**Background**

Laundries, care homes and workwear depots fix name tapes, labels and small transfers to clothing all day. Hand irons give uneven heat and pressure, so labels peel in the wash. These users need a hand-operated bench heat press that a seated or standing worker can use about 300 times a day. The maker is a small machine builder that expects to sell 400 a year.

**Goals**

- Press labels up to 120 × 85 mm in one go, on cloth up to 3 mm thick, without any adjustment.
- Keep the pressing force between 700 and 1,200 N over that range of cloth.
- Let the user set the face temperature up to 210 °C, and reach 200 °C within 10 minutes.
- Need no more than 150 N at the hand to close.
- Stay shut unattended and, once unlocked, open by itself and stay open.
- When open, leave at least 90 mm of clear height at the front edge of the pressing area and 60 mm at its rear edge.
- Give the bulk of a garment room behind the pressing area, down to at least 70 mm below the pressing surface.
- Start timing when the press shuts, and signal the end by sound.

**Constraints**

- Space on the bench: 260 mm wide, 530 mm deep and 680 mm high, with the handle in any position but without the mains plug.
- Mass: 12 kg at most, as one person carries it.
- It stands unfixed on the bench and must not lift in use.
- Supply: 230 to 240 V through a detachable cord with an IEC 60320 C13 connector. Touchable metal that a fault could make live must be earthed.
- If the control fails, heating must stop before the face passes 280 °C and stay off until it is reset by hand.
- Indoor use, with lint and dust.
- No die-casting or injection-moulding tools can be made for this product. One fitter assembles each press with hand tools.

The designer's answer:

**A thousand newtons from one hand**

A 120 × 85 mm label needs a slightly larger heated face, so I take 133 × 95 mm. At 700 to 1,200 N that gives 0.06 to 0.1 MPa.

Cloth has to pass around the pressing area, so the support stands behind it. A head on a vertical slide would stay parallel, but its guides would sit 200 mm or so behind the load and need long, accurate ways to resist the tilting. A hinged head needs only a plain pin, as the closing force balances that moment. I put the hinge 230 mm behind the middle of the pad.

A plain lever on that hinge fails. For 700 N at the pad and 150 N at the hand it must reach 700 × 230 / 150 = 1,070 mm from the pivot, far beyond the bench space. A toggle gives its high ratio only over the last few millimetres, where it is needed. The handle has a 30 mm crank, and two plates, 46 mm between pins, push down on the lever behind the head. An 85° pull swings the head through 23°. Open, that leaves 109 mm over the pad's front edge and 72 mm over its rear edge.

The pull peaks as the plate meets 3 mm cloth. The toggle plates then carry about 2.64 kN on a line 13.2 mm from the handle's pivot. That is 35 Nm, or 103 N at 340 mm, before friction.

**Staying shut, and opening again**

The linkage stops 2° past its dead point, where a rubber buffer on the handle meets the head's cover. A rib on the lever backs the cover there. The table's and the head's springs press the linkage against this stop with about 3.8 kN × 1.7 mm = 6.5 Nm.

A tension spring inside the frame pulls a tail on the lever. It gives 80 N open and 140 N shut. Open, 80 N × 0.154 m = 12 Nm holds the head up; even a 3 kg head with all its weight over the pad would need only 6.8 Nm. A handle that is let go is driven by about 110 N × 64 mm = 7 J from this spring and up to 6 J from the table's, less what lifts the head, so its heel lands on a 25 × 15 mm rubber stop between the cheeks. Whether it can absorb this must be worked out, or a larger one fitted.

**The same force on thin and thick cloth**

With a rigid table, 3 mm of cloth would have to squeeze a 6 mm silicone pad to half its thickness. Springs without preload also fail: 911 N at 4 mm of travel means 228 N/mm, and 3 mm of cloth would raise the force to 1,590 N.

So the table floats on four soft, preloaded springs: 2.5 mm wire, 19 mm outside, seven working coils, 54 mm free and 40 mm fitted. Together they give 51 N/mm and 710 N of preload. The bare pad sinks 4 mm (911 N) and 3 mm cloth makes it 7 mm (1,063 N), out of 8 mm available. Nuts on four studs hold the preload and are set once. The 6 mm studs run in 7.5 mm holes, so the table can tilt, and can follow the 0.6 mm that the swinging plate moves sideways as the bare pad sinks.

**Heat in the label and not in the lever**

Cartridge heaters heat in lines, and 10 mm ones in a 12.7 mm plate would leave walls of only 1.35 mm. A flat 500 W mica element covers the back of the plate, except at two windows for the sensors. A 6 mm steel plate clamps it. The 6061 aluminium plate spreads the heat, and its PTFE coating keeps adhesive off.

The two plates take about 650 J/K. From 20 to 200 °C at 230 V, where the element gives 459 W, that is about 4.2 minutes before losses.

A 10 mm block of rigid mica laminate separates the clamp plate from the aluminium lever, and stainless screws pass through it. PPS-GF40 usually bears about 220 °C for long, 15 °C less than the highest setting, so the screws might loosen on it. A thermocouple controls the temperature up to 235 °C. A separate cut-out on the heat plate opens at 250 °C and is reset by hand under the cover.

The cover reaches down to 3 mm above the pressing face. If it ended 10 mm above, the bare edge of the plate could burn a finger. A slot lets the cover drop over the lever's arm, and a fin cast under the arm fills the slot's lower end.

**A frame that lets cloth fall**

The frame holds the table, the two pivots, the controls and the mains parts. Folded sheet would need many welded pieces. One sand casting in A356 does it all, and its patterns suit 400 a year. Walls are 6 mm and the deck 8 mm. Behind the table the casting drops to 57 mm above the bench, 82 mm below the pressing surface when shut. Two cheeks rise behind this dip, solid around the handle's pin.

Without added weight the front would lift at about 52 N, and unlocking on 3 mm cloth with dry joints may take an estimated 58 N. So two steel bars, 1.1 kg together, lie at the front of the base board, 368 mm ahead of the rear feet. The hand pulls 430 mm ahead of these feet, so the bars add 1.1 × 9.81 × 368 / 430 = 9 N, and the front lifts at about 61 N.

**Joints for 300 pressings a day**

Shut on 3 mm cloth, the toggle carries 4.4 kN. All pivots are 10 mm C45 pins in PTFE-lined bushes, two of 12 mm to a bore, at 4,400 / (2 × 12 × 10) = 18 MPa. They need no oil near clothing. The toggle plates are 3 mm S355, laser cut with reamed holes, and bear on their pins at 73 MPa.

Handle and lever are A356 sand castings, parted on their middle plane with 1 to 1.5° draft. Their bosses carry 2 mm of stock for facing. The lever's arm is 18 mm wide and runs out into its foot in 8 mm radii; bending there is about 35 MPa.

**Making the rest**

Most flat metal pieces are laser cut in stock thicknesses: the base board and guard in 3 mm 5052 aluminium, the table plates in 4 mm S235. The spring cups are turned and brazed into the table base before plating. The cover is folded from 1.2 mm DC01, with welded ends. The mica block is cut from 10 mm sheet, and the two weights are sawn from 30 mm square S235 bar and tapped. The pad is cut from silicone sheet and bonded to a steel carrier that two screws release.

Bought parts include the bushes, clips, screws, rubber stops, element, cut-out, thermocouple, mains filter, microswitch and a C14 inlet with fuse and two-pole switch.

**Mains and timing**

The power board and filter sit on the base board. The control board sits behind a tilted front panel with three digits and four keys. As the press shuts, the lever's tail trips a microswitch that starts the count. The switch's mount slides 3 mm either way and is set from below. A guard closes the tower off from the wiring. Separate earth wires reach the inlet, filter, heat plate and cover.

**Order of assembly**

1. Build the table with its springs and screw it to the deck, then fit the pad.
2. Build the head on the lever and fit its cover. Lower the tail into the tower and fit the lever pin.
3. Fit the handle stop, then the handle with its toggle plates, and the remaining pins and clips.
4. From below, fit the guard, wire clips and return spring.
5. Fit the front panel, inlet and earths, then close the base with its boards and weights.

**Check against the brief**

- Label size: met, 133 × 95 mm for 120 × 85 mm.
- Force: met by calculation, within 700 to 1,200 N. Play and flex may take 1.5 mm of travel, which leaves about 830 N on the bare pad; the most is 1,063 N.
- Cloth thickness: met at 3 mm, with 1 mm of travel left. The plate then moves about 1.0 mm sideways, more than the studs' 0.75 mm, so the pad must shear a little unless the stud holes grow beyond 8 mm.
- Temperature setting: to be tested; the controls are meant to reach 235 °C. Warm-up: to be tested.
- Hand force: about 103 N plus friction; to be tested.
- Staying shut and opening: to be tested. Two degrees is a small margin, chosen to keep unlocking light.
- Open height: met, 109 and 72 mm against 90 and 60 mm. Garment room: met, 82 mm against 70 mm.
- Timing and sound: to be tested, once the control board has its circuit and buzzer.
- Space: met, 230 mm wide, about 475 mm deep with the handle down and 611 mm high with it up, within 260 × 530 × 680 mm.
- Mass: about 11.5 kg against 12 kg, but sand-cast walls vary, so it isn't shown until the first press is weighed.
- Standing unfixed: not shown, with only 3 N to spare. Unlocking on 3 mm cloth with dry joints may take 58 N, and the front lifts at about 61 N. At the closing peak the hand also pulls forward, about 42 N × 0.38 m = 16 Nm about the front feet, against some 19 Nm of weight; friction may use up the rest. The feet must stand further apart. Before release, closing and unlocking must be tested on a bare bench.
- Mains connection: met, with a C14 inlet and a 240 V element. Earthing: to be tested.
- Overheating: the cut-out opens at 250 °C; overshoot is to be tested. It sits only 15 °C above the highest setting, so false trips are possible; the top setting must then come down towards 210 °C.
- Daily duty: to be tested.
- Lint and dust: to be tested; the base board's vents have no filter yet.
- Tooling: met, with sand castings and no die-casting or injection-moulding tools. Hand assembly: to be tried.

Two more points are to be tested: whether the head screws stay tight on the mica block, and whether 3 mm cloth touches the cover's lower edge. The lowest 3 mm of the heat plate still stands bare below that edge, 11 mm in from the cover's outside. A finger can still reach it, so this edge needs a guard.

design.py (build123d, millimetres) builds the pieces and their assembly, and ends with product, the parts list, where each made piece names the folder of its shop programs. Its other words: bodies: what moves as one, the first standing still; joins: how the copies of a body hold; joints: a tree, each at 0 in the pose drawn; after: joints that move first; flexible: thin and springy; stops: copies that meet at the end of a range; loops: pins that close a linkage; followers: pushed along until they touch; springs: their two ends; cables: drawn only; order: each copy with the way it comes from, and how far; show: about six seconds of the product at work; yearly: how many are made in a year; spec: the ratings, loads, sizes and flows of such a product; turn: leaves its place by turning. Part 1 of 2:

FILE: design.py
import functools
import math

from build123d import *

# x runs across, y from the middle of the pad to the rear, z up from the bench. Side views are (y, z).

UP, DOWN = (Align.CENTER, Align.CENTER, Align.MIN), (Align.CENTER, Align.CENTER, Align.MAX)
CUT, FLIP = Mode.SUBTRACT, Rot(180, 0, 0)
CLEAR, SUNK_D = {3: 3.4, 4: 4.5, 5: 5.5, 6: 6.6}, 6.8  # clearance holes; countersink for ISO 10642 M3
PITCH = {3: 0.5, 4: 0.7, 5: 0.8, 6: 1}
DRAFT, STOCK = 1.5, 2  # of the castings


def turned(point, angle, about=(0, 0)):
    """A point of the side view turned about x, so that the front goes down."""
    y, z, a = point[0] - about[0], point[1] - about[1], math.radians(angle)
    return (about[0] + y * math.cos(a) - z * math.sin(a), about[1] + y * math.sin(a) + z * math.cos(a))


def shifted(point, by, times=1):
    return (point[0] + times * by[0], point[1] + times * by[1])


def pair(x, y=0):
    return [(-x, y), (x, y)]


def corners(x, y, at=(0, 0)):
    return [shifted(p, at) for p in pair(x, -y) + pair(x, y)]


def across(point, x=0):
    """A place whose z axis runs along x, through a point of the side view."""
    return Plane.YZ.offset(x).location * Pos(point)


# Body
FOOT_D, FOOT_H, FEET = 20, 3, pair(88, -92) + pair(98, 200) + pair(36, 308)
BASE_T, BASE_INSET, BASE_R = 3, 1.5, 10
VENT, VENT_AT, VENT_PITCH, VENTS = (50, 5), (-45, 45), (10, 60), (7, 3)  # for air and the buzzer
WEIGHT, WEIGHTS, WEIGHT_TAPS = (78, 30, 30), pair(51, -60), pair(25)  # steel bars that keep the front down as the press is unlocked
WEIGHT_SCREWS = [shifted(p, at) for at in WEIGHTS for p in WEIGHT_TAPS]
RIM_Z, SHOULDER_Z, DECK_Z, SILL_Z = FOOT_H + BASE_T, 57, 120, 139
WALL, DECK_T = 6, 8
# Plans: height, front y, half widths at nose, waist and hip, rear y
PLANS = [(RIM_Z, -107.5, 107, 113.5, 99, 324), (SHOULDER_Z, -100.5, 102.5, 109, 94, 319), (DECK_Z, -78, 89, 93, 78, 304)]
WAIST_Y, HIP_Y, REAR_HALF = 120, 270, 40
DECK_END, DIP_Y, DIP_R = 77, 112, 24
EDGE_R = 3  # sand leaves no sharp edges
TOWER_FRONT, TOWER_REAR, CROWN, CROWN_R, BROW, NAPE = 174, 298, (211, 251), 19, 85, -58
TOWER_HALF, TOWER_LEAN, TOWER_R, TOWER_BLEND = 66, 6, 4, 18
SLOT_HALF, SILL_SAG = 25, 3
CHEEK_ROOM_Z, LEDGE_Z = 212, 206  # the cheeks' hollow and the rear wall end here
LEDGE_T, LEDGE_W = 12, 38  # it carries the handle's stop, and leaves a way for the wires on its right
STOP_AT, STOP_D, STOP_H, STOP_STUD = (0, 244), 25, 15, 18  # a rubber buffer catches the handle as it opens
LUG_D, LUG_H, LUG_TAP, LUG_REACH = 12, 14, 9, 20
BASE_SCREWS, EARTH_LUG, CLIP_LUG = [(*p, RIM_Z) for p in pair(100, -60) + pair(105, 110) + pair(62, 306)], (99, 190, 18), (95, 225, 30)
POST_AT, ANCHOR_POST, ANCHOR_TAP = (0, -81, 22), (5, 6, 9, 4), 10  # the return spring hangs on a shoulder screw: shoulder and head, across and high
GUARD, GUARD_T, GUARD_AT, GUARD_SCREWS = (99, 85, 5), 3, Pos(0, 232.5, 130), corners(32, 25)  # shuts the tower off from the wiring
GUARD_SLIT, GROMMET_AT, GROMMET_HOLE, GROMMET_THROAT = (10.5, 65), (16.5, 33.5), 12, 11  # for the lever's tail and the head's wires
LOOM_D, LOOM_AT, LEG_T = 8, (-12.5, 6.3), 1.8  # a clip holds the wires so far from its screw and its seat
GUARD_CLIP, CLIP_POST_D, CLIP_POST_L = (GROMMET_AT[0] - LOOM_AT[0], -5), 7.1, 25  # this clip hangs on a standoff, in line with the grommet
LOOM_R, LOOM_TOP = CLIP_POST_L - GUARD_T + LOOM_AT[1], (19, 225, 173)  # the wires bend at 3.5 times their sleeve's diameter; the middle of their loop over the pivot
GUARD_LUGS = [tuple((GUARD_AT * Pos(p)).position) for p in GUARD_SCREWS]
PANEL_LEAN, PANEL_W, PANEL_H, PANEL_R, PANEL_T = 14, 146, 76, 2, 3
RECESS_DEPTH, RECESS_FLARE = 24, (7, 5, 12)  # the recess opens sideways, upward and downward
PANEL = Plane((0, -80, 69), x_dir=(1, 0, 0), z_dir=(0, *turned((-1, 0), -PANEL_LEAN)))  # the fascia's face
PANEL_OPENING, PANEL_STUDS, PANEL_PLAY = (116, 60), corners(64.5, 22), 1.5  # the fascia's nuts are inside
INLET_LEAN = 10
INLET = Plane((27, 291, 92), x_dir=(0, *turned((0, 1), INLET_LEAN)), z_dir=(0, *turned((1, 0), INLET_LEAN)))
INLET_CUT, INLET_SEAT, INLET_SCREWS = (27.5, 47.5), (54, 56), pair(20)  # IEC 60320 C14 inlet with fuse and switch

# Table
CUPS, CUP_D, CUP_SPIGOT, CUP_BORE, CUP_FLOOR, CUP_DEPTH = corners(35, 23), 24, 23, 20, 2.5, 32
TABLE_T, TABLE_BASE, TABLE_SCREWS, TABLE_GAP = 4, (178, 106, 6), pair(83.5), 8
PRESSURE_PLATE, PRESSURE_T, CARRIER_T, CARRIER_SCREWS, CARRIER_TAB = (154, 99, 6), 4, 1.2, pair(71.5), 11
PAD, PAD_T, PAD_SINK = (133, 95, 8), 6, 4
PAD_SPRING, PAD_SPRING_FREE = (19, 2.5, 7), 54  # outside, wire, coils: 710 N of preload and 51 N/mm in all, so the work's thickness matters little
STUD_L, FLANGE_T, STUD_HOLE, WASHER = 60, 1, 7.5, (12, 6.4, 1.6)  # the play lets the pad follow the heat plate's arc
PRESSURE_Z = DECK_Z + TABLE_T + TABLE_GAP
SEAT_Z = DECK_Z + TABLE_T - CUP_DEPTH
PAD_Z = PRESSURE_Z + PRESSURE_T + CARRIER_T
ROCK = 4  # the table tilts on its springs to suit the heat plate

# Head, with its heights when the press is shut
HEAT_PLATE, HEAT_T, ELEMENT_T, CLAMP_T, GASKET_T = (133, 95, 2), 12.7, 2, 6, 10
HEAT_SCREWS, HEAT_TAP, POSTS, POST_D, POST_H = corners(58, 39), 7.5, [(48, -30), (48, -14)], 8, 16
WELL, (PROBE_WELL, CUTOUT_AT) = (22, 35, 5), pair(49, 14)  # through clamp plate and element: probe, earth and cut-out sit on the heat plate itself
CUTOUT_SCREWS, (HEAD_EARTH, PROBE_AT) = [shifted(CUTOUT_AT, (0, y)) for y in (-12, 12)], [shifted(PROBE_WELL, p) for p in pair(5, -9)]
SOLE, SOLE_T, SOLE_SCREWS, SPOT_D = (70, 60, 5), 14, corners(24, 22), 18  # the lever's foot
SADDLE_W, COVER_SCREWS, COVER_TAP = 24, pair(25), 8  # a rib on the foot carries the cover and takes the buffer's blow
LOCK_WASHERS = {3: (6.2, 3.1, 0.8), 4: (7.6, 4.1, 0.9), 5: (9.2, 5.1, 1.2)}  # DIN 127 B
COVER_W, COVER_D, COVER_H, COVER_T, COVER_R, HEAD_H = 155, 117, 64, 1.2, 12, 67  # the cover ends 3 above the pressing face
LABEL, LABEL_T = (62, 41, 1), 0.3
COVER_SLOT, COVER_GROMMET, COVER_EARTH = (21, 51), (21, -33), (-55, 30)  # for the lever, the wires (x, z) and the earth stud
COVER_ENTRY = Location((COVER_GROMMET[0], COVER_D / 2, COVER_GROMMET[1]), (-90, 0, 0))
HEAT_Z = PAD_Z + PAD_T - PAD_SINK
CLAMP_Z = HEAT_Z + HEAT_T + ELEMENT_T
SOLE_Z = CLAMP_Z + CLAMP_T + GASKET_T
COVER_Z = HEAT_Z + HEAD_H
SADDLE_Z = COVER_Z - COVER_T

# Toggle: the handle swings SWING from the open pose and ends OVER_CENTRE past the dead point
HANDLE_AT, LEVER_AT = (218, 241), (230, 176.5)
CRANK, CRANK_ANGLE, LINK, SWING, OVER_CENTRE = 30, 39, 46, 85, 2
PIN_D, PIN_PLAY, PIN_END, CHAMFER, CHEEK_PLAY = 10, 0.025, 6, 0.5, 1  # the pins are f7
BUSH_D, BUSH_L, MOUTH_D = 12, 12, 13.2  # ISO 3547 wrapped bushes, sold oversize for an H7 bore with a lead-in, two in each
CLIP_D, CLIP_T, GROOVE_D, GROOVE_W, SPARE_GROOVE = 16, 1, 8, 1.05, (9, 1.3, 2.5)  # DIN 6799 size 8; the spare's diameter, width and offset
HUB_D, HUB_W, EYE_D, EYE_W, END_PLAY = 26, 30, 22, 25, 0.25
LINK_R, LINK_T = 10, 3
LINK_X = EYE_W / 2 + END_PLAY + LINK_T / 2
CRANK_PIN = turned((0, CRANK), CRANK_ANGLE)  # from the handle's pivot
UPPER_PIN = shifted(HANDLE_AT, CRANK_PIN)


def lower_pin(upper, reach):
    """Where the toggle plates hold the lever's pin, which lies reach from its pivot."""
    span = math.dist(upper, LEVER_AT)
    angle = math.degrees(math.acos((reach**2 + span**2 - LINK**2) / (2 * reach * span)))
    return turned(shifted(LEVER_AT, shifted(upper, LEVER_AT, -1), reach / span), angle, LEVER_AT)


def slope(a, b):
    return math.degrees(math.atan2(b[1] - a[1], b[0] - a[0]))


LEVER_PIN = shifted(shifted(HANDLE_AT, turned((0, CRANK + LINK), CRANK_ANGLE + SWING - OVER_CENTRE)), LEVER_AT, -1)  # from the lever's pivot
LOWER_PIN = lower_pin(UPPER_PIN, math.hypot(*LEVER_PIN))
OPEN = slope((0, 0), LEVER_PIN) - slope(LEVER_AT, LOWER_PIN)

# Handle, from its pivot, as it stands open. Each edge is a line and tangent arcs.
BAR_W, RIB_W, BOSS_R = 21, 14, 17
BAR_FRONT, BAR_BACK, RIB_BACK = [(-19, 28), (-47.5, 196), (-17, 315), (-6, 358)], [(-4, 27), (-34, 208), (-6, 312)], [(16, 3), (-18, 218), (7, 312)]
PADDLE_FRONT, PADDLE_BACK = [(-7, 311), (1.5, 335), (-13, 367)], [(1, 308), (11, 335), (-6, 372)]
PADDLE_W, PADDLE_LOW, PADDLE_TOP, PADDLE_HUMP, PADDLE_R, PADDLE_BEVEL = 76, 311, 363, (20, 4), 4, 30
HEEL_Y, HEEL_T = (14, 37), 10
BUFFER_D, BUFFER_H, BUFFER_Y = 20, 5, 6
BUFFER = across(turned(shifted((BUFFER_Y, COVER_Z + BUFFER_H), HANDLE_AT, -1), -SWING)) * Rot(0, 0, -SWING) * Rot(-90, 0, 0)

# Lever, from its pivot, as it lies shut
ARM_W, WEB_W, TAIL_W = 18, 14, 8
ARM = [(0, -14), (-155, -14), (-200, -6), (-252, -6), (-252, 6), (-120, 21), (-25, 21), (5, 11)]
NECK_R, NECK_Y, FLANK = 8, SOLE[1] / 2 - 0.5 - LEVER_AT[0], (40, 220)  # the arm's flanks run out into the foot in a radius
WEB_ENDS = [(-135, 15), (-18, 15)]
FIN_AT, FIN = (-172, -19), (6, 28)  # it fills the cover's slot beneath the arm, so that no finger reaches the heat plate
TAIL_ANGLE, TAIL_L, TAIL_ROOT, TAIL_TIP, HOOK_R = 11, 158, 12, 6, 3.5
WIRE_CLIP, CLIP_TAP = (-105, 9), 10
RETURN_SPRING, RETURN_FREE = (17, 2.2, 78), 200  # outside, wire, coils: 80 N open, 140 N shut
ANCHOR = (POST_AT[1] - (ANCHOR_POST[0] + RETURN_SPRING[1]) / 2, POST_AT[2] - ANCHOR_POST[1] + RETURN_SPRING[1] / 2)
HOOK = shifted(LEVER_AT, turned((HOOK_R, 1 - TAIL_L), TAIL_ANGLE - OPEN))

# Controls, from the middle of the fascia
OVERLAY, OVERLAY_T, DISPLAY_AT, WINDOW = (138, 68, 5), 0.3, (-25, 10.5), (38, 19, 1)
PANE, PANE_T, PANE_PLAY = (40.5, 22, 1), 1.5, 0.2
DIGIT, DIGIT_PITCH, LAMP_D, KEY_PITCH = (12.5, 19, 8), 12.7, 3.2, 13.7
DIGITS = [shifted(DISPLAY_AT, (DIGIT_PITCH, 0), k) for k in (-1, 0, 1)]
LAMPS = [(-49.5, 18.5), (-0.5, 18.5), (-0.5, 10.5), (-0.5, 2.5)]
KEYS, KEY, KEY_H = [(DISPLAY_AT[0] + k * KEY_PITCH, -13.5) for k in (-1.5, -0.5, 0.5, 1.5)], (11, 12, 3.5), 1.1
PCB_T, PCB_HOLE, STANDOFF_D, STANDOFF_L, FRONT_GAP = 1.6, 3.2, 4.2, 8, 10
FRONT_PCB, FRONT_RIBBON, FRONT_SCREWS = (110, 56, 2), (35, -16), [(-50.5, 7), (-38.5, -23.5), (9, 23.5), (9, -23.5), (50.5, 0)]
POWER_PCB, POWER_AT, POWER_SCREWS = (72, 120, 2), (56, 20), corners(31, 55)
MAINS_TERMINALS = [(x, 52) for x in (-15, -5, 5, 15)]  # supply N, L; heater L, N
SIGNAL_TERMINALS, POWER_RIBBON = [(-30, -25 - 5 * k) for k in range(4)], (10, -50)  # thermocouple +, -; start, ground
FILTER, FILTER_AT, FILTER_SCREWS = (34, 44, 24), (58, 140), pair(23)
SWITCH_PLATE, SWITCH_PLATE_T, SETTING = (34, 22, 3), 6, 6  # it slides in slots, so that the start of the timer can be set from below
SWITCH = Pos(35, 277.5, RIM_Z + SWITCH_PLATE_T) * Rot(0, 0, 180)
SWITCH_SCREWS, SWITCH_T, SWITCH_HINGE, SWITCH_SWING = [(-11.1, 5.15), (11.1, -5.15)], 10.3, (-11.5, 8.2), 6.8  # V3 microswitch
FILTER_TABS = [(x, y, 14) for x, y in pair(9, -22) + pair(9, 22) + [(0, 22)]]  # load L, N; line L, N, earth
INLET_TABS = [(-7, -15.5), (7, -15.5), (0, -11.5), *corners(4, 3.5, (0, 14))]  # L, N, earth; the switch's two in, two out
STANDOFFS = [shifted(p, POWER_AT) for p in POWER_SCREWS] + [shifted(p, FILTER_AT) for p in FILTER_SCREWS]
PLATE_SCREWS = [(x, -y) for x, y in SWITCH_SCREWS]
SETTING_SCREWS = [tuple((SWITCH * Pos(p)).position)[:2] for p in PLATE_SCREWS]


def tapped(d, depth):
    """A blind tapped hole at the current places."""
    Hole(d / 2, depth)
    Hole((d - PITCH[d]) / 2, depth + 2 * PITCH[d])


def plate(size, thickness, holes=()):
    """A round-cornered plate with holes: (diameter, places)."""
    with BuildPart() as part:
        with BuildSketch():
            RectangleRounded(*size)
            for d, places in holes:
                with Locations(places):
                    Circle(d / 2, mode=CUT)
        extrude(amount=thickness)
    return part.part


def creases(solid, above):
    """The edges above a height at which two faces meet at an angle."""
    def angle(edge):
        a, b = (f.normal_at(edge @ 0.5) for f in solid.faces() if edge in f.edges())
        return a.get_angle(b)
    return [e for e in solid.edges() if e.bounding_box().max.Z > above and angle(e) > 10]


# Body: sand-cast aluminium, hollow from below

def plan(z, front, nose, waist, hip, rear, inset=0):
    with BuildSketch(Plane.XY.offset(z)) as outline:
        with BuildLine():
            side = [(nose - inset, front + inset), (waist - inset, WAIST_Y), (hip - inset, HIP_Y - inset / 3), (REAR_HALF, rear - inset)]
            Spline(*side, tangents=[(1.3 * (waist - nose), WAIST_Y - front), (-1, 0)])
            mirror(about=Plane.YZ)
            for x, y in (side[0], side[-1]):
                Line((-x, y), (x, y))
        make_face()
    return outline.sketch


def cheek_x(z):
    return TOWER_HALF - (z - SHOULDER_Z) * math.tan(math.radians(TOWER_LEAN))


def tower_side(inset):
    with BuildSketch(Plane.YZ) as side:
        with BuildLine():
            brow, nape = (turned((CROWN[0], CROWN[1] + CROWN_R - inset), a, CROWN) for a in (BROW, NAPE))
            crown = RadiusArc(brow, nape, CROWN_R - inset)
            back = TangentArc(nape, (TOWER_REAR + 2 - inset, SHOULDER_Z - 20), tangent=crown % 1)
            Polyline(back @ 1, (TOWER_FRONT - 1 + inset, SHOULDER_Z - 20), brow)
        make_face()
    return side.sketch


@functools.cache
def skin(inset):
    """The body's outside, or, set in by the wall, its inside."""
    shoulder, deck = SHOULDER_Z - inset, DECK_Z - (DECK_T if inset else 0)
    with BuildPart() as skirt:
        loft([plan(*row, inset) for row in PLANS])
        with BuildSketch(Plane.YZ) as side:
            Polygon((-150, 0), (350, 0), (350, shoulder), (DIP_Y - 0.6 * inset, shoulder), (DECK_END - 0.4 * inset, deck), (-150, deck), align=None)
            fillet(side.vertices().sort_by_distance((DIP_Y, shoulder))[0], DIP_R + inset)
        extrude(amount=150, both=True, mode=Mode.INTERSECT)
        fillet(creases(skirt.part, RIM_Z + 1), EDGE_R)
    with BuildPart() as whole:
        extrude(tower_side(inset), amount=100, both=True)
        with BuildSketch(Plane.XZ):
            Polygon(*[(s * (cheek_x(z) - inset), z) for s, z in ((1, 0), (1, 300), (-1, 300), (-1, 0))], align=None)
        extrude(amount=-400, mode=Mode.INTERSECT)
        fillet(creases(whole.part, SHOULDER_Z), TOWER_R)
        add(skirt.part)
        fillet([e for e in creases(whole.part, shoulder - 1) if e.bounding_box().min.Z > shoulder - 1], TOWER_BLEND)
    return whole.part


def recess(grow=0):
    with BuildPart() as part:
        for z, (side, up, down) in ((-PANEL_T - grow, (0, 0, 0)), (0, (0, 0, 0)), (RECESS_DEPTH, RECESS_FLARE)):
            with BuildSketch(PANEL.offset(z)):
                with Locations((0, (up - down) / 2)):
                    RectangleRounded(PANEL_W + 2 * (PANEL_PLAY + grow + side), PANEL_H + 2 * (PANEL_PLAY + grow) + up + down, PANEL_R + grow)
        loft(ruled=True)
    return part.part


def wall_boss(seat, top, way=None):
    """A D-shaped boss that runs out into the wall and widens upward from its seat."""
    x, y, z = seat
    with BuildPart() as boss:
        with BuildSketch(Location(seat, (0, 0, way or slope((0, min(y, 200)), (x, y))))):
            SlotCenterPoint((LUG_REACH / 2, 0), (0, 0), LUG_D)
        extrude(amount=top - z, taper=-1)
    return boss.part


@functools.cache
def body_slot():
    """The room between the cheeks."""
    with BuildPart() as slot:
        with BuildSketch(Plane.XZ):
            with BuildLine():
                ThreePointArc((-SLOT_HALF, SILL_Z), (0, SILL_Z - SILL_SAG), (SLOT_HALF, SILL_Z))
                Polyline((SLOT_HALF, SILL_Z), (SLOT_HALF, 280), (-SLOT_HALF, 280), (-SLOT_HALF, SILL_Z))
            make_face()
        extrude(amount=-300)
        with Locations((0, 0, 0)):
            Box(2 * SLOT_HALF, 2 * (TOWER_FRONT - 4), 600, mode=CUT)
        with BuildSketch(Plane.YZ):  # the rear wall
            with Locations((CROWN[0] + CROWN_R, LEDGE_Z)):
                Rectangle(100, 100, align=(Align.MIN, Align.MAX))
            add(Plane.YZ.to_local_coords(tower_side(WALL)), mode=CUT)
        extrude(amount=SLOT_HALF, both=True, mode=CUT)
        with BuildSketch(Plane.YZ.offset(-SLOT_HALF)) as ledge:
            with Locations((STOP_AT[1] - STOP_D / 2, LEDGE_Z)):
                Rectangle(2 * STOP_D, LEDGE_T, align=(Align.MIN, Align.MAX))
            fillet(ledge.vertices().group_by(Axis.Y)[0], LEDGE_T - EDGE_R)
        extrude(amount=LEDGE_W, mode=CUT)
        with Locations([across(p, s * (HUB_W / 2 + END_PLAY + 6)) for p in (HANDLE_AT, LEVER_AT) for s in (-1, 1)]):
            Cylinder(HUB_D / 2, 12, mode=CUT)  # bosses that guide the hubs
    return slot.part


@functools.cache
def body_room():
    """All that the cores form: the hollow, the slot between the cheeks and the panel's recess."""
    with BuildPart() as room:
        add(skin(WALL))
        with Locations((0, 200, CHEEK_ROOM_Z)):
            Box(200, 200, 100, align=UP, mode=CUT)
        with Locations((0, 200, SILL_Z)):
            Box(2 * (SLOT_HALF + WALL), 200, 100, align=UP, mode=CUT)  # the cheeks' inner walls
        with Locations(GUARD_AT), Locations(pair(SLOT_HALF + WALL / 2)):
            Box(WALL, 200, LUG_H, align=UP, mode=CUT)  # which run down to the guard
        add(recess(WALL), mode=CUT)
        with Locations(GUARD_LUGS):
            Cylinder(LUG_D / 2, LUG_H, align=UP, mode=CUT)
        add([wall_boss(p, DECK_Z - DECK_T) for p in (*BASE_SCREWS, EARTH_LUG, CLIP_LUG)] + [wall_boss(POST_AT, POST_AT[2] + LUG_H + 1, -90)], mode=CUT)
        add([body_slot(), recess()])
        with BuildSketch(PANEL):
            RectangleRounded(*PANEL_OPENING, EDGE_R)
        extrude(amount=-PANEL_T - WALL - 1)
    return room.part

def make_body():
    with BuildPart() as body:
        add(skin(0))
        add(body_room(), mode=CUT)
        with Locations([across(p) for p in (HANDLE_AT, LEVER_AT)]):
            Hole(PIN_D / 2)
        with Locations(Plane.XY.offset(DECK_Z)):
            with Locations(CUPS):
                Hole(CUP_D / 2 + 0.5, DECK_T + 1)
            with Locations(TABLE_SCREWS):
                Hole(2.5, DECK_T + 4)
        for d, depth, places in ((4, LUG_TAP, [*BASE_SCREWS, EARTH_LUG]), (4, ANCHOR_TAP, [POST_AT]), (5, CLIP_TAP, [CLIP_LUG]), (3, LUG_TAP, GUARD_LUGS)):
            with Locations([Pos(p) * FLIP for p in places]):
                tapped(d, depth)
        with Locations((*STOP_AT, LEDGE_Z)):
            Hole(3, LEDGE_T + 1)
        with Locations(PANEL.offset(-PANEL_T)):
            with Locations(PANEL_STUDS):
                Hole(CLEAR[3] / 2, WALL + 1)
        with Locations(INLET):
            with Locations(INLET_SCREWS):
                Hole(1.5, WALL + 1)
        with BuildSketch(INLET):
            RectangleRounded(*INLET_SEAT, 5)
        extrude(amount=5, mode=CUT)
        with BuildSketch(INLET):
            RectangleRounded(*INLET_CUT, 2)
        extrude(amount=-WALL - 1, mode=CUT)
    return body.part

def make_base_board():
    with BuildPart() as board:
        with BuildSketch() as outline:
            add(plan(0, *PLANS[0][1:], BASE_INSET))
            fillet(outline.vertices().group_by(Axis.Y)[0], BASE_R)
            for d, places in ((CLEAR[4], [p[:2] for p in BASE_SCREWS] + WEIGHT_SCREWS), (STANDOFF_D, STANDOFFS)):
                with Locations(places):
                    Circle(d / 2, mode=CUT)
            with Locations(VENT_AT), GridLocations(*VENT_PITCH, *VENTS):
                SlotOverall(*VENT, rotation=90, mode=CUT)
            with Locations(SETTING_SCREWS):
                SlotCenterToCenter(SETTING, CLEAR[4], rotation=90, mode=CUT)
        extrude(amount=BASE_T)
    return board.part


def make_weight():
    with BuildPart() as bar:
        Box(*WEIGHT, align=UP)
        with Locations([Pos(p) * FLIP for p in WEIGHT_TAPS]):
            tapped(4, LUG_TAP)
    return bar.part


def make_guard():
    with BuildPart() as guard:
        add(plate(GUARD, GUARD_T, [(CLEAR[3], GUARD_SCREWS), (GROMMET_HOLE, [GROMMET_AT]), (CLIP_POST_D, [GUARD_CLIP])]))
        with Locations((0, -GUARD[1] / 2)):
            Box(GUARD_SLIT[0], 2 * GUARD_SLIT[1], GUARD_T, align=UP, mode=CUT)
        with Locations(shifted(GROMMET_AT, (0, GROMMET_HOLE / 2))):
            Box(GROMMET_THROAT, GROMMET_HOLE, GUARD_T, align=UP, mode=CUT)  # the grommet snaps in with the wires already through it
    return guard.part


# Handle and lever: sand-cast aluminium, parted on their middle plane

def swept(points):
    """A line and the tangent arcs that follow it."""
    edge = Line(points[:2])
    for point in points[2:]:
        edge = TangentArc(edge @ 1, point, tangent=edge % 1)


def drawn(width):
    """The pending side view, drawn to both sides of the parting."""
    extrude(amount=width / 2, both=True, taper=DRAFT)


def bosses(pin):
    """The pivot's hub and the toggle pin's eye: place, diameter, width."""
    return [((0, 0), HUB_D, HUB_W), (pin, EYE_D, EYE_W)]


def cast_bosses(pin):
    with BuildPart() as part:
        for at, d, width in bosses(pin):
            with BuildSketch(Plane.YZ):
                with Locations(at):
                    Circle(d / 2)
            drawn(width + 2 * STOCK)
    return part.part


def face_and_bore(pin):
    for at, d, width in bosses(pin):
        with Locations([across(at, s * (width / 2 + STOCK)) for s in (-1, 1)]):
            Cylinder(d / 2, 2 * STOCK, mode=CUT)
        with Locations([across(at) * side * Pos(0, 0, width / 2) for side in (Pos(), FLIP)]):
            CounterSinkHole(BUSH_D / 2, MOUTH_D / 2, width, 90)


def tangents(a, ra, b, rb):
    """The corners of the web between two circles."""
    lean = math.degrees(math.acos((ra - rb) / math.dist(a, b)))
    return [shifted(c, turned((r, 0), slope(a, b) + s * lean)) for c, r, s in ((a, ra, -1), (b, rb, -1), (b, rb, 1), (a, ra, 1))]


def handle_casting():
    with BuildPart() as paddle:
        with BuildSketch(Plane.YZ):
            with BuildLine():
                ThreePointArc(PADDLE_FRONT)
                ThreePointArc(PADDLE_BACK)
                for k in (0, -1):
                    Line(PADDLE_FRONT[k], PADDLE_BACK[k])
            make_face()
        extrude(amount=PADDLE_W / 2, both=True, taper=1)
        for lean, low, top in ((0, PADDLE_LOW, PADDLE_TOP + 20), (PADDLE_BEVEL, PADDLE_LOW - 20, PADDLE_TOP)):  # the lower edge, then the upper
            with BuildSketch(Plane.XZ.offset(10)) as face:
                with BuildLine():
                    half, (wide, high) = PADDLE_W / 2, PADDLE_HUMP
                    Polyline((0, low), (half, low + 2), (half, top), (wide, top + 1))
                    Spline((wide, top + 1), (0, top + high), tangents=[(wide - half, 1), (-half, 1)])
                    mirror(about=Plane.YZ)
                make_face()
                fillet([v for v in face.vertices() if abs(v.X) > wide + 1], PADDLE_R)
            extrude(amount=30, dir=(0, *turned((1, 0), lean)), both=True, mode=Mode.INTERSECT)
    with BuildPart() as handle:
        with BuildSketch(Plane.YZ):
            with BuildLine():
                swept(BAR_FRONT)
                swept(BAR_BACK)
                Line(BAR_FRONT[0], BAR_BACK[0])
                ThreePointArc(BAR_BACK[-1], shifted(PADDLE_FRONT[1], (4, 0)), shifted(BAR_FRONT[-1], (3, 0)))
                Line(BAR_FRONT[-1], shifted(BAR_FRONT[-1], (3, 0)))
            make_face()
            with Locations((0, 0), CRANK_PIN):
                Circle(BOSS_R)
            Polygon(*tangents((0, 0), BOSS_R, CRANK_PIN, BOSS_R), align=None)
            stop = LEDGE_Z + STOP_H - HANDLE_AT[1]
            Polygon((0, -BOSS_R + 2), (HEEL_Y[0], stop), (HEEL_Y[1], stop), (HEEL_Y[1], stop + HEEL_T), (0, BOSS_R - 2), align=None)  # the heel
        drawn(BAR_W)
        with BuildSketch(Plane.YZ):
            with BuildLine():
                inner = [shifted(p, (-4, 0)) for p in BAR_BACK]
                swept(RIB_BACK)
                swept(inner)
                Polyline(RIB_BACK[-1], shifted(RIB_BACK[-1], (-3, 10)), inner[-1])
                Polyline(inner[0], (0, 0), RIB_BACK[0])
            make_face()
        drawn(RIB_W)
        add([paddle.part, cast_bosses(CRANK_PIN)])
    return handle.part


def make_handle():
    with BuildPart() as handle:
        add(handle_casting())
        face_and_bore(CRANK_PIN)
        with Locations(BUFFER):
            Box(3 * BUFFER_D, 2 * BAR_W, BUFFER_H, align=DOWN, mode=CUT)  # flat for the buffer
    return handle.part


def lever_casting():
    with BuildPart() as lever:
        with BuildSketch(Plane.YZ) as arm:
            Polygon(*ARM[::-1], align=None)
            fillet(arm.vertices(), 5)
        drawn(ARM_W + 2 * NECK_R)
        with BuildSketch():
            with Locations(pair((ARM_W + FLANK[0]) / 2, NECK_Y + FLANK[1] / 2)):
                RectangleRounded(*FLANK, NECK_R)
        extrude(amount=HUB_D, both=True, mode=CUT)
        with BuildSketch(Plane.YZ):
            with Locations(LEVER_PIN):
                Circle(HUB_D / 2)
            for end in WEB_ENDS:
                Polygon(*tangents(end, 4, LEVER_PIN, HUB_D / 2), align=None)
            with Locations(FIN_AT):
                Rectangle(*FIN)
        drawn(WEB_W)
        with BuildSketch(Plane.YZ) as tail:
            with Locations(Rot(0, 0, TAIL_ANGLE)):
                Polygon((-TAIL_ROOT, 0), (-TAIL_TIP, -TAIL_L - 8), (TAIL_TIP, -TAIL_L - 8), (TAIL_ROOT, 0), align=None)
                fillet(tail.vertices().sort_by(Axis.Y)[:2], 3)
                with Locations((HOOK_R + 4, 3.5 - TAIL_L)):
                    SlotCenterToCenter(8, 2 * HOOK_R, rotation=40, mode=CUT)  # the hook's throat
        drawn(TAIL_W)
        with BuildSketch(Plane.YZ):
            for width, top in ((SOLE[1], SOLE_Z + SOLE_T), (SADDLE_W, SADDLE_Z)):
                with Locations((-LEVER_AT[0], (SOLE_Z + top) / 2 - LEVER_AT[1])):
                    RectangleRounded(width, top - SOLE_Z + 2 * STOCK + 1, 2)
        drawn(SOLE[0])
        add(cast_bosses(LEVER_PIN))
    return lever.part


def make_lever():
    with BuildPart() as lever:
        add(lever_casting())
        face_and_bore(LEVER_PIN)
        with Locations(across(WIRE_CLIP, ARM_W / 2)):
            tapped(5, CLIP_TAP)
        with Locations((0, -LEVER_AT[0], SOLE_Z - LEVER_AT[1])):
            Box(2 * SOLE[0], SOLE[1] + 2, 2 * STOCK, align=DOWN, mode=CUT)
        with Locations((0, -LEVER_AT[0], SADDLE_Z - LEVER_AT[1])):
            Box(2 * SOLE[0], 2 * SADDLE_W, 2 * STOCK, align=UP, mode=CUT)
            with Locations(COVER_SCREWS):
                tapped(4, COVER_TAP)
        seats = Plane((0, -LEVER_AT[0], SOLE_Z + SOLE_T - LEVER_AT[1]))
        with BuildSketch(seats):
            for x, y in SOLE_SCREWS:
                SlotCenterPoint((1.5 * x, y), (x, y), SPOT_D)
        extrude(amount=2 * STOCK, mode=CUT)
        with Locations(seats), Locations(SOLE_SCREWS):
            Hole(CLEAR[5] / 2, SOLE_T)
    return lever.part


# Toggle plates and pins

def make_toggle_plate():
    with BuildPart() as link:
        with BuildSketch():
            SlotCenterToCenter(LINK, 2 * LINK_R)
            with Locations(pair(LINK / 2)):
                Circle(PIN_D / 2, mode=CUT)
        extrude(amount=LINK_T)
    return link.part


# From the middle to the inner flank of each clip's groove
HANDLE_GRIP, LEVER_GRIP = (round(cheek_x(at[1] - CLIP_D / 2) + CHEEK_PLAY, 1) for at in (HANDLE_AT, LEVER_AT))
TOGGLE_GRIP = LINK_X + LINK_T / 2 + 0.1


def pin(grip):
    with BuildPart() as part:
        Cylinder((PIN_D - PIN_PLAY) / 2, 2 * (grip + PIN_END))
        chamfer(part.edges().filter_by(GeomType.CIRCLE), CHAMFER)
        for d, width, offset in ((GROOVE_D, GROOVE_W, 0), SPARE_GROOVE):
            with BuildSketch(*[Plane.XY.offset(s * (grip + offset + width / 2)) for s in (-1, 1)]):
                Circle(PIN_D)
                Circle(d / 2, mode=CUT)
            extrude(amount=width / 2, both=True, mode=CUT)
    return part.part


def make_handle_pin():
    return pin(HANDLE_GRIP)


def make_lever_pin():
    return pin(LEVER_GRIP)


def make_toggle_pin():
    return pin(TOGGLE_GRIP)


# Head

def make_heat_plate():
    with BuildPart() as part:
        add(plate(HEAT_PLATE, HEAT_T))
        for d, places in ((4, [*HEAT_SCREWS, PROBE_AT, HEAD_EARTH]), (3, CUTOUT_SCREWS)):
            with Locations([(*p, HEAT_T) for p in places]):
                tapped(d, HEAT_TAP)
    return part.part


def welled(thickness, holes):
    """A layer on the heat plate's back."""
    with BuildPart() as part:
        add(plate(HEAT_PLATE, thickness, holes))
        with BuildSketch():
            with Locations(PROBE_WELL, CUTOUT_AT):
                RectangleRounded(*WELL)
        extrude(amount=thickness, mode=CUT)
    return part.part


def make_clamp_plate():
    return welled(CLAMP_T, [(CLEAR[4], HEAT_SCREWS), (POST_D + 1, POSTS), (5, SOLE_SCREWS)])


def make_gasket():
    return plate(SOLE, GASKET_T, [(CLEAR[5], SOLE_SCREWS)])


def arch(inset):
    """The cover's side view, hanging from z = 0."""
    with BuildSketch() as side:
        with Locations((0, -inset)):
            Rectangle(COVER_D - 2 * inset, COVER_H - inset, align=(Align.CENTER, Align.MAX))
        fillet(side.vertices().group_by(Axis.Y)[-1], COVER_R - inset)
    return side.sketch


def make_cover():
    with BuildPart() as cover:
        with BuildSketch(Plane.YZ):
            add(arch(0))
            add(arch(COVER_T), mode=CUT)
        extrude(amount=COVER_W / 2, both=True)
        with Locations((0, COVER_D / 2, -COVER_H)):
            Box(COVER_SLOT[0], COVER_R, COVER_SLOT[1], align=UP, mode=CUT)
        with Locations(COVER_ENTRY):
            Hole(GROMMET_HOLE / 2, COVER_T)
        with Locations(COVER_SCREWS):
            Hole(CLEAR[4] / 2, COVER_T)
    return cover.part


def make_cover_end():
    with BuildPart() as end:
        extrude(arch(COVER_T), amount=COVER_T)
    return end.part


def make_label():
    return plate(LABEL, LABEL_T)


# Table

def make_table_base():
    return plate(TABLE_BASE, TABLE_T, [(CUP_SPIGOT + 0.2, CUPS), (CLEAR[5], TABLE_SCREWS)])


def make_cup():
    """Its rim is at z = 0."""
    with BuildPart() as cup:
        Cylinder(CUP_SPIGOT / 2, TABLE_T, align=DOWN)
        with Locations((0, 0, -TABLE_T)):
            Cylinder(CUP_D / 2, CUP_DEPTH + CUP_FLOOR - TABLE_T, align=DOWN)
        Hole(CUP_BORE / 2, CUP_DEPTH)
        Hole(STUD_HOLE / 2)
    return cup.part


def make_pressure_plate():
    return plate(PRESSURE_PLATE, PRESSURE_T, [(5, CARRIER_SCREWS)])


def make_pad_carrier():
    with BuildPart() as carrier:
        with BuildSketch():
            RectangleRounded(*PAD)
            SlotCenterToCenter(2 * CARRIER_SCREWS[1][0], CARRIER_TAB)
            with Locations(CARRIER_SCREWS):
                Circle(CLEAR[5] / 2, mode=CUT)
        extrude(amount=CARRIER_T)
    return carrier.part


def make_pad():
    return plate(PAD, PAD_T)


def tube(outside, bore, length):
    with BuildPart() as part:
        Cylinder(outside / 2, length, align=UP)
        Hole(bore / 2)
    return part.part


def make_pad_spring():
    return tube(PAD_SPRING[0], PAD_SPRING[0] - 2 * PAD_SPRING[1], PRESSURE_Z - SEAT_Z)


def make_return_spring():
    (outside, wire), length = RETURN_SPRING[:2], math.dist(ANCHOR, HOOK)
    radius = (outside - wire) / 2
    with BuildPart() as spring:
        with Locations((0, 0, 2 * radius - 1)):
            add(tube(outside, outside - 2 * wire, length - 4 * radius + 2))
        with Locations(Location((0, 0, radius), (90, 0, 0)), Location((0, 0, length - radius), (-90, 0, 0))):
            Torus(radius, wire / 2)  # the eyes, which hang on the two hooks
            with Locations((0, radius)):
                Box(2 * radius, 1, 1)
        Cylinder(outside, length, align=UP, mode=Mode.INTERSECT)
    return spring.part


# Controls

def make_fascia():
    """Its face is at z = 0."""
    with BuildPart() as fascia:
        with Locations((0, 0, -PANEL_T)):
            add(plate((PANEL_W, PANEL_H, PANEL_R), PANEL_T, [(STANDOFF_D, FRONT_SCREWS), (3, PANEL_STUDS), (LAMP_D + 1, LAMPS), (9, KEYS)]))
        with BuildSketch():
            with Locations(DISPLAY_AT):
                RectangleRounded(PANE[0] + 2 * PANE_PLAY, PANE[1] + 2 * PANE_PLAY, PANE[2])
        extrude(amount=-PANEL_T, mode=CUT)
    return fascia.part


def make_pane():
    return plate(PANE, PANE_T)


def key_domes(z):
    with BuildPart() as key:
        for height, more in ((z, KEY_H), (z + KEY_H, 0)):
            with BuildSketch(Plane.XY.offset(height)):
                RectangleRounded(KEY[0] + 2 * more, KEY[1] + 2 * more, KEY[2] + more)
        loft(ruled=True)
    return [Pos(p) * key.part for p in KEYS]


def make_overlay():
    """Polyester film with four embossed keys."""
    with BuildPart() as overlay:
        add(plate(OVERLAY, OVERLAY_T, [(LAMP_D, LAMPS)]))
        with BuildSketch():
            with Locations(DISPLAY_AT):
                RectangleRounded(*WINDOW)
        extrude(amount=OVERLAY_T, mode=CUT)
        add(key_domes(OVERLAY_T))
        add(key_domes(0), mode=CUT)
    return overlay.part


def make_switch_plate():
    return plate(SWITCH_PLATE, SWITCH_PLATE_T, [(3, SWITCH_SCREWS), (4, PLATE_SCREWS)])


def make_front_board():
    return plate(FRONT_PCB, PCB_T, [(PCB_HOLE, FRONT_SCREWS)])


def make_power_board():
    return plate(POWER_PCB, PCB_T, [(PCB_HOLE, POWER_SCREWS)])


# Bought parts

def screw(d, length, head_d, head_h, kind):
    """Its head bears on z = 0. kind: cap, dome, slotted or sunk."""
    with BuildPart() as part:
        Cylinder(d / 2, length, align=DOWN)
        if kind == "sunk":
            Cone(d / 2, head_d / 2, head_h, align=DOWN)
        else:
            Cylinder(head_d / 2, head_h, align=UP)
            fillet(part.edges().sort_by(Axis.Z)[-1], head_h * (0.1 if kind == "cap" else 0.9))
        with BuildSketch(Plane.XY.offset(0 if kind == "sunk" else head_h)):
            if kind == "slotted":
                Rectangle(head_d + 1, 1.2, rotation=55)
            else:
                RegularPolygon(d * (0.4 if kind == "cap" else 0.32), 6, major_radius=False)
        extrude(amount=-head_h / 2, mode=CUT)
    return part.part

def nut(d, flats, height, collar=0):
    with BuildPart() as part:
        with BuildSketch():
            RegularPolygon(flats / 2, 6, major_radius=False)
        extrude(amount=height)
        Cylinder(0.45 * flats, height + collar, align=UP)
        Hole(d / 2)
    return part.part


def weld_stud(d, length, flange):
    with BuildPart() as stud:
        Cylinder(flange / 2, FLANGE_T, align=UP)
        Cylinder(d / 2, length, align=UP)
    return stud.part


def make_panel_stud():
    with BuildPart() as stud:
        Cylinder(1.5, 16, align=UP)
    return stud.part


def make_anchor():
    """Its shoulder seats on z = 0."""
    d, length, head_d, head_h = ANCHOR_POST
    with BuildPart() as anchor:
        with Locations((0, 0, length)):
            add(screw(d, length, head_d, head_h, "cap"))
        Cylinder(2, 8, align=DOWN)
    return anchor.part


def make_stop_stud():
    with BuildPart() as stud:
        Cylinder(STOP_D / 2 - 1, 2, align=UP)
        Cylinder(3, STOP_STUD, align=DOWN)
    return stud.part


def make_stop():
    with BuildPart() as stop:
        Cone(STOP_D / 2, STOP_D / 2 - 2, STOP_H, align=UP)
        fillet(stop.edges().sort_by(Axis.Z)[-1], 1.5)
        add(make_stop_stud(), mode=CUT)
    return stop.part


def grommet(panel):
    """Its groove runs from z = 0 down."""
    with BuildPart() as part:
        with Locations((0, 0, 1), (0, 0, -panel - 1)):
            Cylinder(8, 2)
        fillet(part.edges(), 0.8)
        Cylinder(GROMMET_HOLE / 2, panel, align=DOWN)
        Hole(LOOM_D / 2)
    return part.part


def make_clip():
    """It opens toward +x."""
    with BuildPart() as clip:
        with BuildSketch():
            Circle(CLIP_D / 2)
            with PolarLocations(GROOVE_D / 2, 2, start_angle=130, angular_range=200):
                Circle(1.8, mode=CUT)
            Circle(GROOVE_D / 2, mode=CUT)
            Polygon((0, -3.5), (2.5, -3.5), (9, -4.5), (9, 4.5), (2.5, 3.5), (0, 3.5), align=None, mode=CUT)
        extrude(amount=CLIP_T)
    return clip.part


def make_foot(height=FOOT_H):
    with BuildPart() as foot:
        Cone(FOOT_D / 2 - 1.6, FOOT_D / 2, height, align=DOWN)
    return foot.part


def make_buffer():
    with BuildPart() as buffer:
        Cylinder(BUFFER_D / 2, BUFFER_H, align=DOWN)
        fillet(buffer.edges().sort_by(Axis.Z)[0], 1)
    return buffer.part


def make_element():
    with BuildPart() as element:
        add(welled(ELEMENT_T, [(CLEAR[5], HEAT_SCREWS)]))
        with Locations(POSTS):
            Cylinder(POST_D / 2, POST_H, align=UP)
    return element.part

def make_cutout():
    with BuildPart() as cutout:
        with BuildSketch():
            SlotOverall(32, 8)
            Circle(9.7)
            with Locations(pair(12)):
                Circle(CLEAR[3] / 2, mode=CUT)
        extrude(amount=0.9)
        Cylinder(7.5, 13, align=UP)
        Cylinder(2, 18, align=UP)  # reset button
        with Locations([(x, 0, 13) for x in (-6, 6)]):
            Box(0.8, 6.3, 9, align=UP)
    return cutout.part


def make_lug():
    """A DIN 46234 ring for M4; the wire leaves along +x."""
    with BuildPart() as lug:
        with BuildSketch():
            Circle(4)
            Rectangle(9, 3, align=(Align.MIN, Align.CENTER))
            Circle(4.3 / 2, mode=CUT)
        extrude(amount=LUG_T)
        with Locations(across((0, 1.7), 7)):
            Cylinder(1.7, 5, align=UP)
    return lug.part


def make_wire_clip():
    """Its screw is at the origin; the wires run along y."""
    with BuildPart() as clip:
        with BuildSketch(Plane.XZ):
            Polygon((LOOM_AT[0], 0), (6, 0), (6, LEG_T), (LOOM_AT[0], LEG_T), align=None)
            with Locations(LOOM_AT):
                Circle(LOOM_AT[1])
                Circle(LOOM_D / 2, mode=CUT)
        extrude(amount=7.2, both=True)
        Hole(5.3 / 2)
    return clip.part


def make_inlet():
    with BuildPart() as inlet:
        with BuildSketch():
            RectangleRounded(31, 51.5, 2)
            SlotOverall(50, 10)
        extrude(amount=3)
        with BuildSketch():
            RectangleRounded(INLET_CUT[0] - 0.4, INLET_CUT[1] - 0.4, 2.3)
        extrude(amount=-24)
        with BuildSketch(Plane.XY.offset(3)):
            with Locations((0, -13.5)):
                Polygon((-12.3, -8.3), (12.3, -8.3), (12.3, 3.3), (7.3, 8.3), (-7.3, 8.3), (-12.3, 3.3), align=None)
            with Locations(INLET_TABS[:3]):
                Rectangle(2, 4, mode=CUT)
        extrude(amount=-16.5, mode=CUT)
        with Locations([(*p, -24) for p in INLET_TABS]):
            Box(0.8, 4.8, 8, align=DOWN)
        with Locations((0, 14, 3)):
            Box(19.2, 13, 18, mode=CUT)  # the rocker's well
        with Locations((0, 0.3, 3)):
            Box(24, 8, 1, mode=CUT)  # the fuse drawer
        with Locations([(*p, 3) for p in INLET_SCREWS]):
            CounterSinkHole(CLEAR[3] / 2, SUNK_D / 2, counter_sink_angle=90)
    return inlet.part


def make_rocker():
    with BuildPart() as rocker:
        with BuildSketch(Plane.XZ):
            Polygon((-8.2, -3), (8.2, -3), (8.8, 3.2), (0, 1.8), (-8.8, 3.2), align=None)
        extrude(amount=6.3, both=True)
    return rocker.part


def make_filter():
    with BuildPart() as can:
        add(plate((56, 10, 4), 1, [(CLEAR[3], FILTER_SCREWS)]))
        add(plate((*FILTER[:2], 2), FILTER[2]))
        with Locations(FILTER_TABS):
            Box(0.8, 18, 6.3)
    return can.part


def make_microswitch():
    with BuildPart() as switch:
        add(plate((27.8, 15.9, 1), SWITCH_T, [(3.1, SWITCH_SCREWS)]))
        with Locations([(*SWITCH_HINGE, z) for z in (1.2, SWITCH_T - 1.2)]):
            Box(3, 2, 2.4)
        with Locations((*SWITCH_HINGE, SWITCH_T / 2)):
            Cylinder(0.8, SWITCH_T - 2, mode=CUT)
        with Locations(Location((6.3, 8, SWITCH_T / 2), (90, 0, 0))):
            Cylinder(2, 12, mode=CUT)
        with Locations((-9, -11.5, SWITCH_T / 2)):
            Box(0.5, 9, 4.8)  # common
        with Locations([(17.4, y, SWITCH_T / 2) for y in (4.5, -1.5)]):
            Box(9, 0.5, 4.8)  # normally closed, normally open
    return switch.part


def make_switch_lever():
    with BuildPart() as lever:
        with Locations(Location((*SWITCH_HINGE, SWITCH_T / 2), (0, 0, SWITCH_SWING))):
            Cylinder(0.7, SWITCH_T - 2.2)
            with Locations((25, 0.65)):
                Box(50, 0.5, 4.4)
        with Locations(Location((6.3, 10.85, SWITCH_T / 2), (90, 0, 0))):
            Cylinder(1.5, 4, align=UP)  # plunger
    return lever.part


def make_digit():
    with BuildPart() as digit:
        Box(*DIGIT, align=UP)
        with BuildSketch(Plane.XY.offset(DIGIT[2])):
            with GridLocations(0, 6.4, 1, 3):
                Rectangle(5, 1.2)
            with GridLocations(6.6, 6.4, 2, 2):
                Rectangle(1.2, 5)
        extrude(amount=-0.3, mode=CUT)
    return digit.part


def make_lamp():
    with BuildPart() as lamp:
        Cylinder(1.9, 4, align=UP)
        Cylinder(1.5, FRONT_GAP + 0.5, align=UP)
        fillet(lamp.edges().sort_by(Axis.Z)[-1], 1.4)
    return lamp.part


def make_key_switch():
    with BuildPart() as switch:
        Box(6, 6, 3.5, align=UP)
        Cylinder(3.5 / 2, 11, align=UP)
    return switch.part


# Places
LEVER = Pos(0, *LEVER_AT) * Rot(-OPEN, 0, 0)
HEAD = LEVER * Pos(0, -LEVER_AT[0], -LEVER_AT[1])  # from the shut pose to the open one
PLATEN, CLAMP, COVER = (HEAD * Pos(0, 0, z) for z in (HEAT_Z + HEAT_T, CLAMP_Z + CLAMP_T, COVER_Z))
HANDLE = Pos(0, *HANDLE_AT)
FASCIA = PANEL.location
FRONT = FASCIA * Pos(0, 0, -FRONT_GAP)
POWER = Pos(*POWER_AT, FOOT_H + STANDOFF_L + PCB_T)
FILTER_SEAT = Pos(*FILTER_AT, FOOT_H + STANDOFF_L)
LUG_T = 0.8
EARTH = Pos(EARTH_LUG) * FLIP * Rot(0, 0, 180)  # the supply's earth lies lowest, the other earths on top of it
BOND = EARTH * Pos(0, 0, LUG_T) * Rot(0, 0, -50)
PROBE_RING, HEAD_RING = (PLATEN * Pos(p) * Rot(0, 0, 90) for p in (PROBE_AT, HEAD_EARTH))
COVER_STUD = COVER * Pos(*COVER_EARTH, -COVER_T) * FLIP
COVER_RING = COVER_STUD * Pos(0, 0, FLANGE_T) * Rot(0, 0, 90)
*LUG_SEATS, NUT_SEAT, EARTH_SEAT = (ring * Pos(0, 0, LUG_T) for ring in (PROBE_RING, HEAD_RING, COVER_RING, BOND))
HEAT_SEATS, COVER_SEATS = [CLAMP * Pos(p) for p in HEAT_SCREWS], [COVER * Pos(p) for p in COVER_SCREWS]
CUTOUT_SEATS, PANEL_SEATS = [PLATEN * Pos(*p, 0.9) for p in CUTOUT_SCREWS], [FASCIA * Pos(*p, -PANEL_T - WALL) * FLIP for p in PANEL_STUDS]
SOLE_SEATS = [HEAD * Pos(*p, SOLE_Z + SOLE_T) for p in SOLE_SCREWS]
ON_WASHER = {d: Pos(0, 0, size[2]) for d, size in LOCK_WASHERS.items()}
BORES = [(HANDLE_AT, HUB_W), (UPPER_PIN, EYE_W), (LEVER_AT, HUB_W), (LOWER_PIN, EYE_W)]
WIRE_CLIPS = [LEVER * across(WIRE_CLIP, ARM_W / 2) * Rot(0, 0, 90), GUARD_AT * Pos(*GUARD_CLIP, -CLIP_POST_L) * FLIP, Pos(CLIP_LUG) * FLIP]
CLIP_SEATS = [(HANDLE_AT, HANDLE_GRIP, -90), (LEVER_AT, LEVER_GRIP, 180), (UPPER_PIN, TOGGLE_GRIP, -90), (LOWER_PIN, TOGGLE_GRIP, 0)]

if __name__ == "__main__":
    cup, pad_spring, stud, lock_nut, link, toggle_pin, clip = make_cup(), make_pad_spring(), weld_stud(6, STUD_L, 7.5), nut(6, 10, 5.2, 1.8), make_toggle_plate(), make_toggle_pin(), make_clip()
    bush, standoff, tall_standoff, washer = tube(BUSH_D, PIN_D, BUSH_L), tube(STANDOFF_D, 3, STANDOFF_L), tube(STANDOFF_D, 3, FRONT_GAP), tube(*WASHER)
    lock3, lock4, lock5 = (tube(*size) for size in LOCK_WASHERS.values())
    wire_clip, panel_stud, panel_nut = make_wire_clip(), make_panel_stud(), nut(3, 5.5, 2.4)
    cover_end, lug, foot, digit, lamp, key_switch = make_cover_end(), make_lug(), make_foot(), make_digit(), make_lamp(), make_key_switch()
    table_screw, carrier_screw = screw(5, 12, 9.5, 4.2, "slotted"), screw(5, 5, 9.5, 4.2, "slotted")
    heat_screw, sole_screw, sunk_screw = screw(4, 14, 7, 4, "cap"), screw(5, 30, 8.5, 5, "cap"), screw(3, 8, 6.7, 1.86, "sunk")
    m3, m3_long = (screw(3, length, 5.6, 2.4, "dome") for length in (8, 14))
    m4, m4_long, m5 = screw(4, 8, 7.6, 2.2, "dome"), screw(4, 10, 7.6, 2.2, "dome"), screw(5, 10, 9.5, 2.75, "dome")
    weight = make_weight()
    assembly = Compound(children=[
        Pos() * make_body(),  # Body-1
        Pos(0, 0, FOOT_H) * make_base_board(),  # Base board-1
        *[Pos(*p, FOOT_H) * foot for p in FEET],  # Foot
        *[Pos(x, y, FOOT_H) * FLIP * m4_long for x, y, z in BASE_SCREWS],  # Base screw
        *[Pos(*p, RIM_Z) * weight for p in WEIGHTS],  # Weight
        *[Pos(*p, FOOT_H) * FLIP * m4 for p in WEIGHT_SCREWS],  # Weight screw
        GUARD_AT * Pos(0, 0, -GUARD_T) * make_guard(),  # Guard-1
        GUARD_AT * Pos(GROMMET_AT) * grommet(GUARD_T),  # Grommet-1
        GUARD_AT * Pos(GUARD_CLIP) * FLIP * tube(CLIP_POST_D, 5, CLIP_POST_L),  # Clip standoff-1
        *[GUARD_AT * Pos(*p, -GUARD_T) * FLIP * m3 for p in GUARD_SCREWS],  # Guard screw
        Pos(*STOP_AT, LEDGE_Z) * make_stop(),  # Handle stop-1
        Pos(*STOP_AT, LEDGE_Z) * make_stop_stud(),  # Handle stop stud-1
        Pos(POST_AT) * FLIP * make_anchor(),  # Spring anchor-1
        HANDLE * make_handle(),  # Handle-1
        HANDLE * BUFFER * make_buffer(),  # Buffer-1
        LEVER * make_lever(),  # Lever-1
        *[across(p, x) * bush for p, width in BORES for x in (-width / 2, width / 2 - BUSH_L)],  # Bush
        across(HANDLE_AT) * make_handle_pin(),  # Handle pin-1
        across(LEVER_AT) * make_lever_pin(),  # Lever pin-1
        *[across(p) * toggle_pin for p in (UPPER_PIN, LOWER_PIN)],  # Toggle pin
        *[across(UPPER_PIN, x - LINK_T / 2) * Rot(0, 0, slope(UPPER_PIN, LOWER_PIN)) * Pos(LINK / 2, 0) * link for x in (-LINK_X, LINK_X)],  # Toggle plate
        *[across(p, x) * Rot(0, 0, way) * clip for p, grip, way in CLIP_SEATS for x in (-grip - CLIP_T, grip)],  # E-clip
        Plane((0, *ANCHOR), x_dir=(1, 0, 0), z_dir=(0, *shifted(HOOK, ANCHOR, -1))).location * make_return_spring(),  # Return spring-1
        HEAD * Pos(0, 0, HEAT_Z) * make_heat_plate(),  # Heat plate-1
        PLATEN * make_element(),  # Element-1
        HEAD * Pos(0, 0, CLAMP_Z) * make_clamp_plate(),  # Clamp plate-1
        *[seat * lock4 for seat in (*HEAT_SEATS, *LUG_SEATS, *COVER_SEATS, NUT_SEAT, EARTH_SEAT)],  # Lock washer
        *[seat * ON_WASHER[4] * heat_screw for seat in HEAT_SEATS],  # Heat plate screw
        PLATEN * Pos(CUTOUT_AT) * Rot(0, 0, 90) * make_cutout(),  # Thermal cut-out-1
        *[seat * lock3 for seat in (*CUTOUT_SEATS, *PANEL_SEATS)],  # Small washer
        *[seat * ON_WASHER[3] * m3 for seat in CUTOUT_SEATS],  # Cut-out screw
        PROBE_RING * lug,  # Thermocouple-1
        *[place * lug for place in (HEAD_RING, EARTH, BOND, COVER_RING)],  # Earth lug
        *[seat * ON_WASHER[4] * m4 for seat in LUG_SEATS],  # Lug screw
        EARTH_SEAT * ON_WASHER[4] * m4_long,  # Earth screw-1
        CLAMP * make_gasket(),  # Gasket-1
        *[seat * lock5 for seat in SOLE_SEATS],  # Head washer
        *[seat * ON_WASHER[5] * sole_screw for seat in SOLE_SEATS],  # Head screw
        COVER * make_cover(),  # Cover-1
        COVER * COVER_ENTRY * grommet(COVER_T),  # Cover grommet-1
        COVER_STUD * weld_stud(4, 10, 9),  # Earth stud-1
        NUT_SEAT * ON_WASHER[4] * nut(4, 7, 3.2),  # Earth nut-1
